# Student erhu

## Who needs it and why
Beginners and music schools need a dependable first erhu: a two-string bowed fiddle with a six-sided sound box closed by a skin. It is played seated, its foot on the left thigh, with the bow hair between the strings.

## Goals
- A clear, full tone that the player's leg doesn't deaden.
- Tuning by hand, without tools. Each tuner turns without end stops and holds pitch.
- A traditional look: dark, with a few pale accents.
- A broken neck can be replaced without destroying the sound box.

## Targets
- At most 900 mm tall and 1 kg, without bow.
- Balance point no more than 220 mm above the thigh.
- Sound box 80 to 100 mm across the flats at the front, and at most 150 mm from front to rear.
- Strings at least 4 mm apart where the bow runs.
- Strings 15 to 20 mm clear of the neck at the upper end of their sounding length.
- The player can set that upper end anywhere from 330 to 370 mm above the box.

## Must fit
- Plain steel string, 0.25 mm, tuned to A4 (440 Hz).
- Wound steel string, 0.47 mm, tuned to D4 (293.7 Hz), with about 0.7 of a solid wire's weight.
- Both have end loops for a shank of 2 to 2.5 mm.

## Use
- Daily practice, with the strings at pitch for months.
- Heated, dry rooms in winter and humid summers.
- The bow rubs the top of the box, close behind its front edge.
- Nothing underneath may snag clothing.

## Business
- 3,000 a year.
- Low-priced for an instrument, so cost counts in every choice.
- We are a woodworking shop. Our machines cut from one side at a time, and we have little labour for hand carving.

## Design

**What two strings do to a stick and a box**

The strings set the loads. With the upper end of the sounding length near the middle of its range, 352 mm above the box, that length comes to 391 mm. Pull is 4 × length² × frequency² × mass per length: 46 N for the plain string and 72 N for the other if it were solid wire. Wound, it pulls about 50 N. With the upper end at 370 mm the real pair reaches 105 N, so I rate the frame at the solid-wire sum, 118 N.

The strings must stand well off the neck, so they run about 44 mm in front of its axis where it enters the box. That bends the neck with 118 N × 44 mm = 5.2 N m. A neck socketed only in the top of the box would have about 10 mm of wall to hold it, and the wall would see over 700 N each way. I run the neck right through instead. The top and bottom walls then share the moment over 72 mm, about 72 N each.

The neck is rosewood, an oval of 17 × 21 mm. Its section modulus is 736 mm³, so the bending gives 7 MPa, and about 6 MPa at the lower peg's bore. That is little for this wood, which breaks near 110 MPa and bears about half of that for months. The foot tapers and wedges in the top wall. Below it a tenon, 11 × 18 mm over its flats, passes through the bottom wall, and two shoulders stand on that wall's inside. Foot and tenon are 0.04 mm larger than their seats and go in without glue, so a repairer can knock the neck out.

**A box that stays closed**

I could bore the box from one block. That block would be about 100 × 87 × 129 mm, 1.1 litres, for 0.28 litres of box, and rosewood that thick dries slowly and cracks easily. Six staves with long-grain mitres waste less, and all share one routed profile. The box is 129 mm long and 87 mm across the front flats, waisted behind, with two beads and a collar. Two staves also get the neck's seats.

The skin is 0.5 mm leather. A soaked 170 mm disc is pulled over the glued box with 1,700 N, glued, dried under that load and only then trimmed to an 18 mm skirt. Over a 301 mm rim that is 5.6 N/mm, or 0.34 MPa of shear on the 16.5 mm of skirt behind the rounded edge. A separate forming block would mean releasing the tension to move the skin. A 0.5 mm PET strip, die-cut and bent warm over the corner, takes the bow's rubbing. Sound leaves at the rear through a laser-cut plywood lattice.

The maple bridge is turned, 9 mm high, with notches 5 mm apart. The strings bend over it by about 0.22 rad and hold it with 26 N at the rated pull. Nothing else fixes it.

**Keeping the leg off the box**

A box resting straight on the thigh would be damped, so it sits in a routed rosewood base, 76 × 126 × 32 mm. The cradle stays 1.5 mm clear of the skin-covered front and touches the box only on a front and a rear land. One 3.5 × 35 wood screw runs up through the base into the neck's foot and draws neck, box and base together. It sits between the lands: of an assumed 300 N, the front takes 300 × 86.5/112 = 232 N and the rear 68 N. The tenon enters the base by 5.5 mm, which stops it swivelling, and ends 0.5 mm above the mortise floor so that the lands close first.

The string loops hook on two 2.2 mm screws in a recess under the base. The strings then bend round its nose, so their rated pull adds about 130 N on the front land and takes about 12 N off the rear one.

Without ballast the instrument weighs about 0.65 kg and balances near 235 mm, over the limit. Rosewood in the same space would weigh only 22 g and leave it near 228 mm. A sawn steel slug of 40 × 62 × 10 mm, 195 g, sits 14 mm above the thigh: (653 × 235 + 195 × 14)/848 gives about 185 mm.

**Holding pitch by friction**

Geared tuners would hold well, but they are two bought mechanisms. The neck's plank has to be as wide as the backward-curving head, and the rail left beside the shaft, 26 mm square and 700 mm long, is peg stock already paid for. So I use tapered friction pegs, turned, with six-sided grooved grips.

The cone is 1:20. A 30 N push while turning gives up to 30/0.025 = 1,200 N on the bore. Even at a friction of 0.1 and a mean radius of 5.6 mm that holds 0.67 N m, against 72 N × 4.9 mm = 0.35 N m from the string. The cone runs on 8.5 mm behind the block, so a worn peg can seat deeper. The strings wind near the pegs' front tips, which keeps them off the neck. At the block's front face the shank sees 72 N × 26 mm, about 16 MPa.

A fixed upper nut would suit one hand size only. I tie 1 mm waxed cotton cord round neck and strings; it grips by friction and slides along the plain shaft.

**Pale ends**

The accents are ABS. The head cap overhangs and is cored, so it is moulded. The ring below it is routed from 3 mm sheet. Peg tip caps and buttons are turned from rod. A laser-cut rosewood veneer separates ring and cap, and a bought 6 × 20 beech dowel aligns all three.

**Order of assembly**

1. Glue the staves round a gauge of the neck's foot, which keeps both seats in line.
2. Stretch, glue, dry and trim the skin; add the bow guard and the lattice.
3. Glue the ballast into the base and drive the string screws.
4. Glue the trims on head and pegs.
5. Set the box in the base, drive the neck down to its shoulders and drive the base screw.
6. Push in the pegs with peg compound and wind on the strings.
7. Tie the nut, slip the bridge under the slack strings and tune.

**Check against the brief**

- Height: met, 811 of 900 mm, over the head cap.
- Mass: met, 0.85 of 1 kg (700 cm³ of rosewood at 0.9 g/cm³, 0.195 kg of steel, 0.03 kg of small pieces).
- Balance: met, about 185 of 220 mm.
- Box: met, 88 mm across flats over the skin (80 to 100) and 129.5 mm long (at most 150).
- String spacing: met, 5 mm between centres at the bridge and about 4.2 mm clear between the strings just above the box. With the nut at 330 mm it stays over the required 4 mm for the first 15 mm.
- Clearance from the neck: met, about 17.5 mm (15 to 20) at any nut setting, since the shaft is uniform there.
- Nut range: met for 330 to 370 mm; the shaft is plain to 395 mm above the box.
- Strings: met; the loops, for 2 to 2.5 mm, fit the 2.2 mm screws.
- Tuning: by hand with no stops, met. Holding pitch rests on a friction estimate and is to be tested.
- Snagging: met; the string screws lie about 0.8 mm inside the sole and the base screw about 0.4 mm at its rear edge, where the sole rises.
- Neck replacement: met by the dry joint.
- Look: met, dark wood with pale ends.
- Tone, damping by the leg, bow wear, the seasons and the neck's creep over months at pitch: to be tested.
- Volume: one small mould will do, but 3,000 a year isn't shown until machine and hand times for 18,000 staves and 6,000 pegs are worked out. Cost: not costed; those times and quotes are needed before release.

Some weak spots stay open. The base screw holds in end grain, and dry air may slacken it; the strings' pull then lifts the rear land, and only the tight tenon resists. A pan-head screw with a spring washer in a flat counterbore, not in the model yet, must keep it drawn. The tight seats may need fitting by hand; trial cuts must settle their size. The curved head has short grain and could break in a fall; it needs a glued-in spline. The inner string touches the lower peg's bare shank on its way up, so tuning one string may slightly disturb the other. To clear it, the bores must be offset sideways.

design.py (build123d, millimetres) builds the pieces and their assembly, and ends with product, the parts list, where each made piece names the folder of its shop programs. Its other words: bodies: what moves as one, the first standing still; joins: how the copies of a body hold; joints: a tree, each at 0 in the pose drawn; holds_by: the pair that keeps a setting, or hand, or load; cables: drawn only; order: each copy with the way it comes from, and how far; show: about six seconds of the product at work; comes_out: pulls right out; in_place: wound, tied or threaded where it sits; yearly: how many are made in a year; spec: the ratings, loads, sizes and flows of such a product.

FILE: design.py
"""Erhu: a two-string fiddle with a six-sided resonator, drawn upright with the skin toward -x and without its bow.
It is played resting on the thigh; on its rounded base it stands only on a level floor."""
from math import cos, pi, radians, sin, tan

from build123d import *


TAN30 = tan(radians(30))
POSE = Rot(0, 0, -90)  # the pieces are drawn with y toward the rear of the box
UP = (Align.CENTER, Align.CENTER, Align.MIN)
GLUE = 0.3  # play of the head's trims round their dowel
DRAFT = 1  # of moulded walls

# Box: y runs from the skin to the rear, r is the distance of a flat from the axis
BOX_Z, BOX_LENGTH = 61, 129
FRONT_R, RIM_ROUND = 43.5, 1.5
SKIN, SKIRT = 0.5, 18
SKIN_BLANK_D, SKIN_PULL = 170, 1700  # the skin before it is trimmed, and the newtons with which it is stretched on the box
WAIST, BELLY = (62, 39), (92, 40.5)  # y, r
BEAD_Y, BEAD_WIDTH, BEAD_HEIGHT, BEADS, BEAD_ROOT_R = 108, 4.5, 1.5, 2, 37
COLLAR_Y, COLLAR_R = 120, 38
MOUTH_R, BORE_R, MOUTH_LENGTH = 38, 31, 24  # inside of the box
REBATE_R, REBATE_Y = 33.5, 124  # seat of the window
WINDOW, WINDOW_PLAY, CELL_PITCH, CELL_BAR = 3, 0.4, 12, 3  # honeycomb lattice
GUARD, GUARD_Y, GUARD_WIDTH, GUARD_LEG = 0.5, 2, 10, 46

# Neck: z runs up from the end of its foot
SHAFT = (8.5, 10.5)  # half axes of the oval
FOOT, FOOT_LENGTH = (8, 10), 95  # inside the box the shaft tapers to this oval
TENON, TENON_LENGTH, RUN_OUT = (11, 18), 20, 6  # through the bottom stave and into the base
TIGHT = 0.04  # foot and tenon are this much larger than their seats
MORTISE_CORNER, TENON_GAP = 1.5, 0.5  # the gap under the tenon lets the screw draw the base tight
NECK_Y, FOOT_Z = 36.5, BOX_Z - BORE_R - TENON_LENGTH
BLOCK_WIDTH, BLOCK_DEPTH, BLOCK_FLAT = 23, 23, 17.5
FLARE = [(490, *SHAFT), (520, 9, 11.5), (536, 9.5, 12.5)]  # z, half axes
BLOCK = [(544, 14, 18), (694, 14, 18)]
HEAD = [  # y, z, lean, half axes
    (0, 702, 0, 9.5, 12.5), (-0.5, 713, 0, 8.5, 10.5), (-1, 728, 0, 8, 9.5), (1, 744, 12, 8, 9.5),
    (8, 760, 28, 8.5, 10), (19, 772.5, 38, 9.5, 11), (29, 779.5, 40, 10.5, 12.5), (37, 782.5, 40, 12, 14.5)]
RING, RING_RIM, VENEER, RING_OVAL, RING_DROP = 3, 1.5, 1.5, (13, 16), 1
CAP = [(0, 0, *RING_OVAL), (2, 0.5, 13.5, 17), (4, 3.5, 16, 20.5), (5, 7.5, 19, 25)]  # height, drop, half axes
CAP_RIM, CAP_CROWN = 1, [(0, 0), (0.8, 1.5), (1.2, 5)]  # rise, step inward
CAP_WALL = 2
DOWEL_D, DOWEL_LENGTH, DOWEL_IN_NECK, DOWEL_HOLE, DOWEL_DEPTH, DOWEL_RISE = 6, 20, 11, 6.1, 12, 2

# Pegs: z runs from the tip to the grip
PEG_Z, PEG_PITCH, PEG_TIP_Y = 581, 77, -9.5
PEG_HEIGHTS = [FOOT_Z + PEG_Z + k * PEG_PITCH for k in range(2)]  # over the floor
PEG_LENGTH, PEG_TIP_D, PEG_TAPER, SHANK_LENGTH = 133, 9, 1 / 20, 66  # the taper runs on behind the block, so that a worn peg seats deeper
PEG_EASE = 1.5  # a peg is drawn back so far to free it
PEG_WEDGE = 0.03  # the cone is this much larger than its bore
GRIP = [(9.5, 90), (12.5, 122), (11.5, PEG_LENGTH)]  # r, z over the corners
FACETS, FACET_LINE = 6, [(6.4, SHANK_LENGTH), (8.5, 90), (11, 122), (10, PEG_LENGTH)]  # r, z
GROOVE_D, GROOVE_LINE = 3, [(8, SHANK_LENGTH), (10, 90), (13, 122), (12, PEG_LENGTH + 1)]  # along each corner of the grip: r, z of its centre
STRING_HOLE_D, STRING_HOLE_Z = 1.5, 6
TIP_CAP_D, TIP_CAP_HEIGHT = 10, 2.5
BUTTON_D, BUTTON_HEIGHT = 19, 3  # on the end of the grip
STEM_D, STEM_LENGTH, STEM_HOLE, STEM_DEPTH = 3, 2.5, 3.1, 3

# Base
BASE_WIDTH, BASE_LENGTH, BASE_HEIGHT, BILGE, NOSE = 76, 126, 32, 18, 3
SOLE = [(0, 1), (14, 0), (36, 2.5), (58, 4.5), (80, 2), (100, 0), (BASE_LENGTH, 6)]  # y, z of the wavy underside
CRADLE_R = FRONT_R + SKIN + 1.5
FLOOR_Z = BOX_Z - CRADLE_R
LAND_WIDTH = 34
LANDS = [(6, 16, FRONT_R + SKIN), (COLLAR_Y, BASE_LENGTH, COLLAR_R)]  # from y, to y, r of the flat that lies on it
BALLAST, BALLAST_POCKET, BALLAST_Y, BALLAST_SUNK = (40, 62, 10), (43, 65), 84, 6.5
CORNER = 3.5  # of routed pockets
SCREW_D, SCREW_LENGTH, SCREW_Z, SCREW_HOLE, SCREW_SINK = 3.5, 35, 3.5, 4, 10
ANCHOR_D, ANCHOR_LENGTH, ANCHOR_X, ANCHOR_Y, ANCHOR_Z = 2.2, 9.5, 5.5, 17, 2.8
RECESS, RECESS_Z, NOTCH_WIDTH, NOTCH_Z, NOTCH_R = (22, 14), 4, 1.5, 3, 5  # room for the anchors and strings
SCREW_PILOT, SCREW_PILOT_DEPTH, ANCHOR_PILOT, ANCHOR_PILOT_DEPTH = 2.5, 30, 1.55, 9

# Strings, bridge and cord nut
STRING_GAP = 5
STRINGS = [(0.25, 440, 1), (0.47, 293.7, -1)]  # plain outer A4 and wound inner D4, with loop ends: diameter, Hz, side (the player sits on -1)
COIL_PITCH, COIL_ANGLE = 0.6, 1350
BRIDGE_FOOT_D, BRIDGE_FOOT, BRIDGE_TOP_D, BRIDGE_HEIGHT, BRIDGE_NOTCH = 14, 3, 9, 9, 0.8
NUT_Z, NUT_REACH, NUT_EYE_R = 449, 28.5, 1
CORD, NECK_WRAP, STRING_WRAP = 1, 8, 5
NUT_LOWEST = BOX_Z + FRONT_R + SKIN + GUARD + STRING_WRAP / 2 - FOOT_Z  # on the box; players set it 330 to 370 higher
NUT_RANGE = [NUT_LOWEST - NUT_Z, 60]  # upward, until the flare wedges it
SOUNDING_LENGTH = FOOT_Z + NUT_Z - STRING_WRAP / 2 - BOX_Z - BRIDGE_TOP_D / 2
PULLS = [round(7.85e-9 * pi * (d * SOUNDING_LENGTH * hz) ** 2) for d, hz, _ in STRINGS]  # rated newtons, of solid wire at pitch; the wound inner string is lighter and pulls 50


def hexagon(r, mode=Mode.ADD):
    return RegularPolygon(r, 6, major_radius=False, mode=mode)


def foot_seat(r):
    """The top stave's hole at that distance from the box's axis."""
    share = (BOX_Z + r - FOOT_Z) / FOOT_LENGTH
    return Ellipse(*(end + (full - end) * share - TIGHT / 2 for end, full in zip(FOOT, SHAFT)))


def mortise():
    return RectangleRounded(TENON[0] - TIGHT, TENON[1] - TIGHT, MORTISE_CORNER)


def peg_r(z):
    return (PEG_TIP_D + PEG_TAPER * z) / 2


def head_plane(y, z, lean):
    return Plane(origin=(0, y, z), x_dir=(1, 0, 0), z_dir=(0, sin(radians(lean)), cos(radians(lean))))


HEAD_END = head_plane(*HEAD[-1][:3])
PEG_AXES = [Plane(origin=(0, PEG_TIP_Y - NECK_Y, z - FOOT_Z), x_dir=(1, 0, 0), z_dir=(0, 1, 0)) for z in PEG_HEIGHTS]


def make_stave():
    with BuildPart() as stave:
        with BuildSketch(Plane.YZ) as profile:
            with BuildLine():
                Polyline((SKIRT, FRONT_R), (0, FRONT_R), (0, MOUTH_R), (MOUTH_LENGTH, BORE_R), (REBATE_Y, BORE_R),
                         (REBATE_Y, REBATE_R), (BOX_LENGTH, REBATE_R), (BOX_LENGTH, COLLAR_R), (COLLAR_Y, COLLAR_R),
                         (BEAD_Y + BEADS * BEAD_WIDTH, BEAD_ROOT_R))
                Spline((SKIRT, FRONT_R), WAIST, BELLY, (BEAD_Y, BEAD_ROOT_R), tangents=[(1, -0.1), (1, -0.4)])
                for y in (BEAD_Y + k * BEAD_WIDTH for k in range(BEADS)):
                    SagittaArc((y, BEAD_ROOT_R), (y + BEAD_WIDTH, BEAD_ROOT_R), BEAD_HEIGHT)
            make_face()
            fillet(profile.vertices().sort_by_distance((0, FRONT_R))[0], RIM_ROUND)
        extrude(amount=FRONT_R, both=True)
        with BuildSketch(Plane.XZ):  # mitres
            Polygon((0, 0), (CRADLE_R * TAN30, CRADLE_R), (-CRADLE_R * TAN30, CRADLE_R), align=None)
        extrude(amount=-BOX_LENGTH, mode=Mode.INTERSECT)
    return stave.part


def make_bottom_stave():
    """The neck's tenon is driven through it, until the shoulders stand on its inside"""
    with BuildPart() as stave:
        add(make_stave())
        with BuildSketch(Pos(0, NECK_Y)):
            mortise()
        extrude(amount=FRONT_R, mode=Mode.SUBTRACT)
    return stave.part


def make_top_stave():
    """The neck's tapered foot wedges in it without glue, and can be knocked free."""
    with BuildPart() as stave:
        add(make_stave())
        for r in (BORE_R, FRONT_R):
            with BuildSketch(Pos(0, NECK_Y, r)):
                foot_seat(r)
        loft(mode=Mode.SUBTRACT)
    return stave.part


def drum(grown=0):
    """The front of the box, over which the skin is stretched; z runs toward the rear."""
    with BuildPart() as front:
        with BuildSketch(Plane.XY.offset(-grown)):
            hexagon(FRONT_R + grown)
        extrude(amount=SKIRT + grown)
        fillet(front.edges().group_by(Axis.Z)[0], RIM_ROUND + grown)
    return front.part


def make_skin():
    """Pulled wet over the box itself, glued and dried under that load, and only then trimmed to its skirt."""
    with BuildPart() as skin:
        add(drum(SKIN))
        add(drum(), mode=Mode.SUBTRACT)
    return skin.part


def make_bow_guard():
    """Lies on the top flat and the next one; the origin is on the corner between them."""
    with BuildPart() as guard:
        with BuildSketch(Plane.XZ) as section:
            down, out = Vector(GUARD_LEG, 0).rotate(Axis.Z, -60), Vector(0, GUARD).rotate(Axis.Z, -60)
            Polygon((-GUARD_LEG, 0), (0, 0), down, down + out, (GUARD * TAN30, GUARD), (-GUARD_LEG, GUARD), align=None)
            fillet(section.vertices().sort_by_distance((GUARD, GUARD))[0], 2 * GUARD)
        extrude(amount=-GUARD_WIDTH)
    return guard.part


def make_window():
    with BuildPart() as window:
        with BuildSketch():
            hexagon(REBATE_R - WINDOW_PLAY)
            hexagon((CELL_PITCH - CELL_BAR) / 2, Mode.SUBTRACT)
            for radius, start in ((CELL_PITCH, 30), (2 * CELL_PITCH, 30), (CELL_PITCH / TAN30, 0)):
                with PolarLocations(radius, 6, start, rotate=False):
                    hexagon((CELL_PITCH - CELL_BAR) / 2, Mode.SUBTRACT)
        extrude(amount=WINDOW)
    return window.part


def neck_blank():
    """The neck before its tenon and holes are cut."""
    foot, block = [(0, *FOOT), (FOOT_LENGTH, *SHAFT)], [FLARE[-1], *BLOCK, (HEAD[0][1], *HEAD[0][3:])]
    with BuildPart() as neck:
        with BuildSketch(Plane.XY.offset(FOOT_LENGTH)):
            Ellipse(*SHAFT)
        extrude(amount=FLARE[0][0] - FOOT_LENGTH)
        for rows, ruled in ((foot, True), (FLARE, False), (block, True)):
            for z, *oval in rows:
                with BuildSketch(Plane.XY.offset(z)):
                    Ellipse(*oval)
            loft(ruled=ruled)
        for y, z, lean, *oval in HEAD:
            with BuildSketch(head_plane(y, z, lean)):
                Ellipse(*oval)
        loft()
        with BuildSketch(Plane.XY.offset(FLARE[0][0])):  # the peg block is flat in front and behind, and crowned at the sides
            Rectangle(2 * BLOCK_WIDTH, 2 * BLOCK_DEPTH)
            with BuildLine():
                side = ThreePointArc((BLOCK_FLAT / 2, -BLOCK_DEPTH / 2), (BLOCK_WIDTH / 2, 0), (BLOCK_FLAT / 2, BLOCK_DEPTH / 2))
                Line(side @ 0, (0, -BLOCK_DEPTH / 2))
                Line(side @ 1, (0, BLOCK_DEPTH / 2))
                mirror(about=Plane.YZ)
            make_face(mode=Mode.SUBTRACT)
        extrude(amount=HEAD[2][1] - FLARE[0][0], mode=Mode.SUBTRACT)
    return neck.part


def make_neck():
    with BuildPart() as neck:
        add(neck_blank())
        with GridLocations(TENON[0] + SHAFT[0], 0, 2, 1):  # the tenon's cheeks and shoulders
            Box(SHAFT[0], 2 * SHAFT[1], TENON_LENGTH, align=UP, mode=Mode.SUBTRACT)
        with BuildSketch(Plane.YZ):  # its front and rear flats, which run out above the shoulders
            with GridLocations(TENON[1] + 2 * RUN_OUT, 0, 2, 1):
                SlotCenterToCenter(2 * TENON_LENGTH, 2 * RUN_OUT, rotation=90)
        extrude(amount=SHAFT[0], both=True, mode=Mode.SUBTRACT)
        with Locations(*PEG_AXES):
            Cone(peg_r(0) - PEG_WEDGE / 2, peg_r(SHANK_LENGTH) - PEG_WEDGE / 2, SHANK_LENGTH, align=UP, mode=Mode.SUBTRACT)
        with Locations(HEAD_END.location * Pos(0, -DOWEL_RISE)):
            Hole(DOWEL_HOLE / 2, DOWEL_DEPTH)
        Cylinder(SCREW_PILOT / 2, SCREW_PILOT_DEPTH, align=UP, mode=Mode.SUBTRACT)
    return neck.part


def make_head_ring():
    with BuildPart() as ring:
        with BuildSketch():
            Ellipse(*HEAD[-1][3:])
        with BuildSketch(Pos(0, RING_DROP, RING - RING_RIM)):
            Ellipse(*RING_OVAL)
        loft()
        extrude(ring.faces().sort_by(Axis.Z)[-1], amount=RING_RIM)
        with Locations((0, -DOWEL_RISE)):
            Hole((DOWEL_D + GLUE) / 2)
    return ring.part


def make_head_veneer():
    with BuildPart() as veneer:
        with BuildSketch():
            with Locations((0, RING_DROP)):
                Ellipse(*RING_OVAL)
            with Locations((0, -DOWEL_RISE)):
                Circle((DOWEL_D + GLUE) / 2, mode=Mode.SUBTRACT)
        extrude(amount=VENEER)
    return veneer.part


def make_head_cap():
    rim_z, rim_drop, rim_a, rim_b = CAP[-1]
    crown = [(rim_z + CAP_RIM + rise, rim_drop, rim_a - step, rim_b - step) for rise, step in CAP_CROWN]
    with BuildPart() as cap:
        for rows in (CAP, [CAP[-1], crown[0]], crown):
            for z, drop, *oval in rows:
                with BuildSketch(Pos(0, RING_DROP + drop, z)):
                    Ellipse(*oval)
            loft()
        for z in (0, rim_z):  # cored out round a boss for the dowel
            with BuildSketch(Pos(0, RING_DROP, z)):
                Ellipse(*(half - CAP_WALL - z * tan(radians(DRAFT)) for half in RING_OVAL))
        loft(mode=Mode.SUBTRACT)
        with BuildSketch(Pos(0, -DOWEL_RISE)):
            Circle(DOWEL_D / 2 + 2)
        extrude(amount=rim_z, taper=-DRAFT)
        with BuildSketch(Pos(0, -DOWEL_RISE)):
            Circle((DOWEL_D + GLUE) / 2 + rim_z * tan(radians(DRAFT)))
        extrude(amount=rim_z, taper=DRAFT, mode=Mode.SUBTRACT)
    return cap.part


def make_dowel():
    with BuildPart() as dowel:
        Cylinder(DOWEL_D / 2, DOWEL_LENGTH, align=UP)
        chamfer(dowel.edges().filter_by(GeomType.CIRCLE), 0.5)
    return dowel.part


def peg_blank():
    """The peg as turned."""
    with BuildPart() as peg:
        with BuildSketch(Plane.XZ):
            with BuildLine():
                shank = Polyline(GRIP[-1], (0, PEG_LENGTH), (0, 0), (peg_r(0), 0), (peg_r(SHANK_LENGTH), SHANK_LENGTH))
                Spline(shank @ 1, *GRIP)
            make_face()
        revolve(axis=Axis.Z)
    return peg.part


def make_peg():
    clear = 2 * GRIP[-1][0]
    with BuildPart() as facet:
        with BuildSketch(Plane.XZ):
            with BuildLine():
                line = Spline(FACET_LINE)
                Polyline(line @ 0, (clear, SHANK_LENGTH), (clear, PEG_LENGTH), line @ 1)
            make_face()
        extrude(amount=clear / 2, both=True)
    with BuildPart() as groove:
        with BuildLine(Plane.YZ) as path:
            Spline(GROOVE_LINE)
        with BuildSketch(path.line ^ 0):
            Circle(GROOVE_D / 2)
        sweep()
    with BuildPart() as peg:
        add(peg_blank())
        with PolarLocations(0, FACETS):
            add([facet.part, groove.part], mode=Mode.SUBTRACT)
        with Locations((0, 0, 0), (0, 0, PEG_LENGTH)):
            Hole(STEM_HOLE / 2, STEM_DEPTH)
        with Locations(Location((0, 0, STRING_HOLE_Z), (90, 0, 0))):
            Hole(STRING_HOLE_D / 2)
    return peg.part


def stud(d, height):
    """A domed head on a stem."""
    with BuildPart() as piece:
        with BuildSketch(Plane.XZ):
            with BuildLine():
                stem = Polyline((0, height), (0, -STEM_LENGTH), (STEM_D / 2, -STEM_LENGTH), (STEM_D / 2, 0), (d / 2, 0), (d / 2, height / 2))
                TangentArc(stem @ 0, stem @ 1, tangent=(1, 0))
            make_face()
        revolve(axis=Axis.Z)
    return piece.part


def make_tip_cap():
    return stud(TIP_CAP_D, TIP_CAP_HEIGHT)


def make_button():
    return stud(BUTTON_D, BUTTON_HEIGHT)


def base_blank():
    """The outside of the base."""
    with BuildPart() as base:
        for y, z in SOLE:
            with BuildSketch(Plane.XZ.offset(-y)) as section:
                with Locations((0, z)):
                    Rectangle(BASE_WIDTH, BASE_HEIGHT - z, align=UP[1:])
                fillet(section.vertices().group_by(Axis.Y)[0], BILGE)
        loft()
        fillet([e for f in base.faces().filter_by(Plane.XZ) for e in f.edges() if e.center().Z < BASE_HEIGHT - 1], NOSE)
    return base.part


def make_base():
    """Bears on the box with its two lands only; the screw between them draws both tight."""
    with BuildPart() as base:
        add(base_blank())
        with BuildSketch(Plane.XZ.shift_origin((0, 0, BOX_Z))):  # cradle
            hexagon(CRADLE_R)
        extrude(amount=-BASE_LENGTH, mode=Mode.SUBTRACT)
        for start, end, r in LANDS:
            with Locations((0, (start + end) / 2, FLOOR_Z)):
                Box(LAND_WIDTH, end - start, CRADLE_R - r, align=UP)
        with BuildSketch(Pos(0, NECK_Y, FOOT_Z - TENON_GAP)):  # the tenon's end keeps the base from turning
            mortise()
        extrude(amount=TENON_LENGTH, mode=Mode.SUBTRACT)
        with BuildSketch(Pos(0, BALLAST_Y, FLOOR_Z)):
            RectangleRounded(*BALLAST_POCKET, CORNER)
        extrude(amount=-BALLAST_SUNK, mode=Mode.SUBTRACT)
        with BuildSketch(Pos(0, ANCHOR_Y)):
            RectangleRounded(*RECESS, CORNER)
        extrude(amount=RECESS_Z, mode=Mode.SUBTRACT)
        with BuildSketch(*(Plane.YZ.offset(side * STRING_GAP / 2) for side in (-1, 1))):  # notches, rounded at the nose
            Rectangle(ANCHOR_Y, NOTCH_Z + NOTCH_R, align=Align.MIN)
            with Locations((0, NOTCH_Z)):
                RectangleRounded(2 * ANCHOR_Y, 4 * NOTCH_R, NOTCH_R, align=Align.MIN, mode=Mode.SUBTRACT)
        extrude(amount=NOTCH_WIDTH / 2, both=True, mode=Mode.SUBTRACT)
        with Locations(Location((0, NECK_Y, SCREW_Z + SCREW_D - SCREW_SINK / 2), (180, 0, 0))):
            CounterSinkHole(SCREW_HOLE / 2, SCREW_SINK / 2, counter_sink_angle=90)
        with Locations((-ANCHOR_X, ANCHOR_Y, RECESS_Z), (ANCHOR_X, ANCHOR_Y, RECESS_Z)):
            Cylinder(ANCHOR_PILOT / 2, ANCHOR_PILOT_DEPTH, align=UP, mode=Mode.SUBTRACT)
    return base.part


def make_ballast():
    with BuildPart() as ballast:
        Box(*BALLAST, align=UP)
    return ballast.part


def make_bridge():
    """Stands on the middle of the skin, held only by the pressure of the strings"""
    with BuildPart() as bridge:
        with BuildSketch(Plane.XZ):
            Polygon((0, 0), (BRIDGE_FOOT_D / 2, 0), (BRIDGE_FOOT_D / 2, BRIDGE_FOOT), (BRIDGE_TOP_D / 2, BRIDGE_HEIGHT), (0, BRIDGE_HEIGHT), align=None)
        revolve(axis=Axis.Z)
        with BuildSketch(Plane.XZ.shift_origin((0, 0, BRIDGE_HEIGHT))):  # a vee notch for each string
            with GridLocations(STRING_GAP, 0, 2, 1):
                Polygon((0, -BRIDGE_NOTCH), (BRIDGE_NOTCH, 0), (-BRIDGE_NOTCH, 0), align=None)
        extrude(amount=BRIDGE_FOOT_D, both=True, mode=Mode.SUBTRACT)
    return bridge.part


def make_cord_nut():
    """Turns of cord round the neck; the middle ones also go round the strings. Drawn as two bands"""
    with BuildPart() as nut:
        with BuildSketch():
            Ellipse(SHAFT[0] + CORD, SHAFT[1] + CORD)
        extrude(amount=NECK_WRAP / 2, both=True)
        with BuildSketch():
            for grown, mode in ((CORD, Mode.ADD), (0, Mode.SUBTRACT)):
                with BuildLine():
                    eye = CenterArc((0, NUT_EYE_R - NUT_REACH), NUT_EYE_R + grown, 195, 150)
                    side = SHAFT[0] - CORD / 2 + grown
                    Polyline(eye @ 1, (side, -SHAFT[1] / 3), (-side, -SHAFT[1] / 3), eye @ 0)
                make_face(mode=mode)
        extrude(amount=STRING_WRAP / 2, both=True)
        with BuildSketch():
            Ellipse(*SHAFT)
        extrude(amount=NECK_WRAP, both=True, mode=Mode.SUBTRACT)
    return nut.part


def make_base_screw():
    """Countersunk wood screw; it draws the neck's shoulders and the base against the bottom stave"""
    r = SCREW_D / 2
    with BuildPart() as screw:
        with BuildSketch(Plane.XZ):
            Polygon((0, 0), (0, -SCREW_LENGTH), (r, 1.2 * SCREW_D - SCREW_LENGTH), (r, -r), (SCREW_D, 0), align=None)
        revolve(axis=Axis.Z)
    return screw.part


def make_anchor():
    """Pan-head screw; its head stands proud for the loop of a string"""
    r = ANCHOR_D / 2
    with BuildPart() as screw:
        with BuildSketch(Plane.XZ):
            Polygon((0, 1.8), (0, -ANCHOR_LENGTH), (r, 0.8 * ANCHOR_D - ANCHOR_LENGTH), (r, 0), (2.1, 0), (2.1, 1), (1.4, 1.8), align=None)
        revolve(axis=Axis.Z)
    return screw.part

def string(k):
    """String k, taut: looped on its anchor, through a notch, over the bridge and through the nut, then wound on peg k.
    The outer one is wound from its hole toward the peg's tip, the inner one toward the neck."""
    d, _, side = STRINGS[k]
    x, z = side * STRING_GAP / 2, PEG_HEIGHTS[k]
    loop_r, nose_r, coil_r = (ANCHOR_D + d) / 2, NOTCH_R + d / 2, peg_r(STRING_HOLE_Z) + d / 2
    on_bridge = BRIDGE_NOTCH - SKIN - BRIDGE_HEIGHT - 0.7 * d
    in_nut = Vector(side * d, NECK_Y - NUT_REACH + d, FOOT_Z + NUT_Z)
    coil = [Vector(side * coil_r * cos(radians(a)), PEG_TIP_Y + STRING_HOLE_Z - side * COIL_PITCH * (COIL_ANGLE - a) / 360, z + coil_r * sin(radians(a)))
            for a in range(0, COIL_ANGLE + 1, 30)]
    corners = [(side * (ANCHOR_X + loop_r * sin(radians(a))), ANCHOR_Y - loop_r * cos(radians(a)), ANCHOR_Z + d / 2) for a in range(-45, 316, 45)]
    corners += [(x, ANCHOR_Y - RECESS[1] / 2, NOTCH_Z - d / 2)]
    corners += [(x, NOTCH_R - nose_r * sin(radians(a)), NOTCH_Z + NOTCH_R - nose_r * cos(radians(a))) for a in range(0, 81, 20)]
    corners += [(x, on_bridge, BOX_Z - BRIDGE_TOP_D / 2), (x, on_bridge, BOX_Z + BRIDGE_TOP_D / 2), in_nut]
    if k:  # the inner string passes the lower peg on its bare shank, 5 behind the outer one's coil
        y = in_nut.Y + (coil[0].Y - in_nut.Y) * (PEG_HEIGHTS[0] - in_nut.Z) / (z - in_nut.Z)
        corners += [(side * (peg_r(y - PEG_TIP_Y) + d / 2), y, PEG_HEIGHTS[0])]
    points = [(POSE * Pos(corner)).position for corner in corners + coil]
    places = [(a + (b - a) * t, (b - a).normalized()) for a, b in zip(points, points[1:]) for t in ((0.01, 0.99) if (b - a).length > 5 else (0.5,))]
    through = [["nut" if abs(place.Z - in_nut.Z) < NECK_WRAP else "frame", list(place), list(way)] for place, way in places]
    in_hole = [PEG_BODIES[k], [PEG_TIP_Y + STRING_HOLE_Z, 0, z], [0, 0, 1]]
    return {"d": d, "finish": "steel", "through": [*through, in_hole]}


if __name__ == "__main__":
    box = POSE * Pos(0, 0, BOX_Z)
    front = box * Rot(-90, 0, 0)
    neck = POSE * Pos(0, NECK_Y, FOOT_Z)
    head = neck * HEAD_END.location
    pegs = [neck * axis.location for axis in PEG_AXES]
    flip = Rot(180, 0, 0)
    stave, peg, tip_cap, button, anchor = make_stave(), make_peg(), make_tip_cap(), make_button(), make_anchor()
    assembly = Compound(children=[
        POSE * make_base(),  # Base-1
        POSE * Pos(0, BALLAST_Y, FLOOR_Z - BALLAST_SUNK) * make_ballast(),  # Ballast-1
        POSE * Pos(0, NECK_Y, SCREW_Z) * flip * make_base_screw(),  # Base screw-1
        *[POSE * Pos(side * ANCHOR_X, ANCHOR_Y, ANCHOR_Z) * flip * anchor for _, _, side in STRINGS],  # String anchor
        box * make_top_stave(),  # Top stave-1
        box * Rot(0, 180, 0) * make_bottom_stave(),  # Bottom stave-1
        *[box * Rot(0, angle, 0) * stave for angle in (60, 120, 240, 300)],  # Stave
        front * make_skin(),  # Skin-1
        box * Pos((FRONT_R + SKIN) * TAN30, GUARD_Y, FRONT_R + SKIN) * make_bow_guard(),  # Bow guard-1
        front * Pos(0, 0, REBATE_Y) * make_window(),  # Window-1
        front * Pos(0, 0, -SKIN) * flip * make_bridge(),  # Bridge-1
        neck * make_neck(),  # Neck-1
        neck * Pos(0, 0, NUT_Z) * make_cord_nut(),  # Cord nut-1
        head * Pos(0, -DOWEL_RISE, -DOWEL_IN_NECK) * make_dowel(),  # Dowel-1
        head * make_head_ring(),  # Head ring-1
        head * Pos(0, 0, RING) * make_head_veneer(),  # Head veneer-1
        head * Pos(0, 0, RING + VENEER) * make_head_cap(),  # Head cap-1
        *[place * peg for place in pegs],  # Peg
        *[place * flip * tip_cap for place in pegs],  # Tip cap
        *[place * Pos(0, 0, PEG_LENGTH) * button for place in pegs],  # Button
    ])

WOOD = {"material": "rosewood", "finish": "#3c2826 rosewood"}
IVORY = {"material": "ABS", "finish": "#ebe5d8 plastic"}
STAVES = {"Bottom stave-1": 180, "Stave-2": 120, "Stave-3": 240, "Stave-1": 60, "Stave-4": 300, "Top stave-1": 0}  # angle round the box
ROUND_THE_BOX = sorted(STAVES, key=STAVES.get)
PEG_BODIES, TUNINGS = ("lower peg", "upper peg"), ("tune outer", "tune inner")
HEAD_WAY = list((POSE * Pos(HEAD_END.z_dir)).position)

product = {
    "name": "Erhu",
    "yearly": 3000,
    "pieces": {
        "Base": {"folder": "base", **WOOD},
        "Top stave": {"folder": "top_stave", **WOOD},
        "Bottom stave": {"folder": "bottom_stave", **WOOD},
        "Stave": {"folder": "stave", **WOOD},
        "Neck": {"folder": "neck", **WOOD},
        "Peg": {"folder": "peg", **WOOD},
        "Head veneer": {"folder": "head_veneer", **WOOD},
        "Head ring": {"folder": "head_ring", **IVORY},
        "Head cap": {"folder": "head_cap", **IVORY},
        "Tip cap": {"folder": "tip_cap", **IVORY},
        "Button": {"folder": "button", **IVORY},
        "Skin": {"folder": "skin", "material": "leather", "finish": "#866836 leather"},
        "Bow guard": {"folder": "bow_guard", "material": "PET", "finish": "clear"},
        "Window": {"folder": "window", "material": "plywood", "finish": "mahogany"},  # mahogany-faced
        "Bridge": {"folder": "bridge", "material": "maple", "finish": "#7a5230 maple"},  # darkened by its oil
        "Ballast": {"folder": "ballast", "material": "mild steel S235", "finish": "zinc steel"},
        "Base screw": {"bought": f"WOOD {SCREW_D}x{SCREW_LENGTH}"},
        "String anchor": {"bought": f"TAPPING {ANCHOR_D}x{ANCHOR_LENGTH}"},
        "Dowel": {"bought": f"beech dowel {DOWEL_D} x {DOWEL_LENGTH}", "material": "beech", "finish": "beech"},
        "Cord nut": {"bought": "waxed cotton cord 1 mm, 1.4 m", "material": "fabric", "finish": "#d09a72 fabric", "grams": 1},
    },
    "bodies": {"frame": ["Base-1"], "nut": ["Cord nut-1"], **{body: [f"Peg-{k}", f"Tip cap-{k}", f"Button-{k}"] for k, body in enumerate(PEG_BODIES, 1)}},
    "joins": [
        *[[a, b, "glue"] for a, b in zip(ROUND_THE_BOX, ROUND_THE_BOX[1:] + ROUND_THE_BOX[:1])],
        *[[piece, stave, "glue"] for piece in ("Skin-1", "Window-1") for stave in STAVES],
        *[["Neck-1", seat, "press"] for seat in ("Top stave-1", "Bottom stave-1", "Base-1")],
        ["Bow guard-1", "Skin-1", "glue"], ["Ballast-1", "Base-1", "glue"],
        ["Dowel-1", "Neck-1", "glue"], ["Dowel-1", "Head cap-1", "glue"], ["Head ring-1", "Neck-1", "glue"],
        ["Head veneer-1", "Head ring-1", "glue"], ["Head cap-1", "Head veneer-1", "glue"],
        *[[f"{piece}-{k}", f"Peg-{k}", "glue"] for piece in ("Tip cap", "Button") for k in (1, 2)],
    ],
    "joints": [
        *[{"name": name, "type": "turn-slide", "on": "frame", "moves": body, "at": [NECK_Y, 0, PEG_HEIGHTS[k]], "axis": [1, 0, 0],
           "range": {"slide": [0, SHANK_LENGTH]}, "comes_out": True, "holds_by": [f"Peg-{k + 1}", "Neck-1"]}
          for k, (name, body) in enumerate(zip(TUNINGS, PEG_BODIES))],
        {"name": "set nut", "type": "slide", "on": "frame", "moves": "nut", "at": [NECK_Y, 0, FOOT_Z + NUT_Z], "axis": [0, 0, 1],
         "range": NUT_RANGE, "holds_by": ["Cord nut-1", "Neck-1"]}],  # tied tight round the neck, and slid by hand
    "cables": [string(0), string(1)],
    "order": [
        {"put": ["Base-1"]},
        {"put": ["Ballast-1"], "from": [0, 0, 1], "travel": 30},
        {"put": ["String anchor-1", "String anchor-2"], "from": [0, 0, -1], "travel": 15},
        {"group": "box", "steps": [  # glued up round a gauge of the neck's foot, which keeps both seats in line
            *[{"put": [name], "from": [0, -sin(radians(a)), cos(radians(a))], "travel": 30} for name, a in STAVES.items()],
            {"put": ["Skin-1"], "from": [-1, 0, 0], "travel": 30},  # formed here, on the box: stretched with SKIN_PULL, glued, dried, trimmed
            {"put": ["Bow guard-1"], "from": [0, -TAN30, 1], "travel": 20},
            {"put": ["Window-1"], "from": [1, 0, 0], "travel": 20}]},
        {"put": ["@box"], "from": [0, 0, 1], "travel": 40},
        {"group": "neck", "steps": [
            {"put": ["Neck-1"]},
            *[{"put": [name], "from": HEAD_WAY, "travel": 25} for name in ("Dowel-1", "Head ring-1", "Head veneer-1", "Head cap-1")]]},
        {"put": ["@neck"], "from": [0, 0, 1], "travel": 110},
        {"put": ["Base screw-1"], "from": [0, 0, -1], "travel": 60},
        *[step for k in (1, 2) for step in (
            {"group": f"peg {k}", "steps": [
                {"put": [f"Peg-{k}"]},
                {"put": [f"Tip cap-{k}"], "from": [-1, 0, 0], "travel": 10},
                {"put": [f"Button-{k}"], "from": [1, 0, 0], "travel": 10}]},
            {"put": [f"@peg {k}"], "from": [1, 0, 0], "travel": 70})],  # with peg compound on the cone
        {"put": ["Cord nut-1"], "in_place": "tied"},  # the strings, which have no step, go on before it
        {"put": ["Bridge-1"], "from": [0, -1, 0], "travel": 60},  # slipped in sideways under the slack strings
    ],
    "show": [move for name, (_, _, side) in zip(TUNINGS, STRINGS) for move in (
        {"move": {f"{name}.slide": PEG_EASE}, "seconds": 0.4},
        {"move": {f"{name}.turn": side * 270}, "seconds": 1},
        {"move": {f"{name}.turn": side * 30}, "seconds": 1},
        {"move": {f"{name}.turn": 0, f"{name}.slide": 0}, "seconds": 0.6})],
    "spec": {"size": [None, None, 810], "grams": 850, "loads": [load for k, pull in enumerate(PULLS) for load in (
        {"on": f"Peg-{k + 1}", "newtons": pull, "way": [0, 0, -1], "at": [PEG_TIP_Y + STRING_HOLE_Z, 0, PEG_HEIGHTS[k]]},
        {"on": f"String anchor-{k + 1}", "newtons": pull, "way": [-1, 0, 0]})]},
}
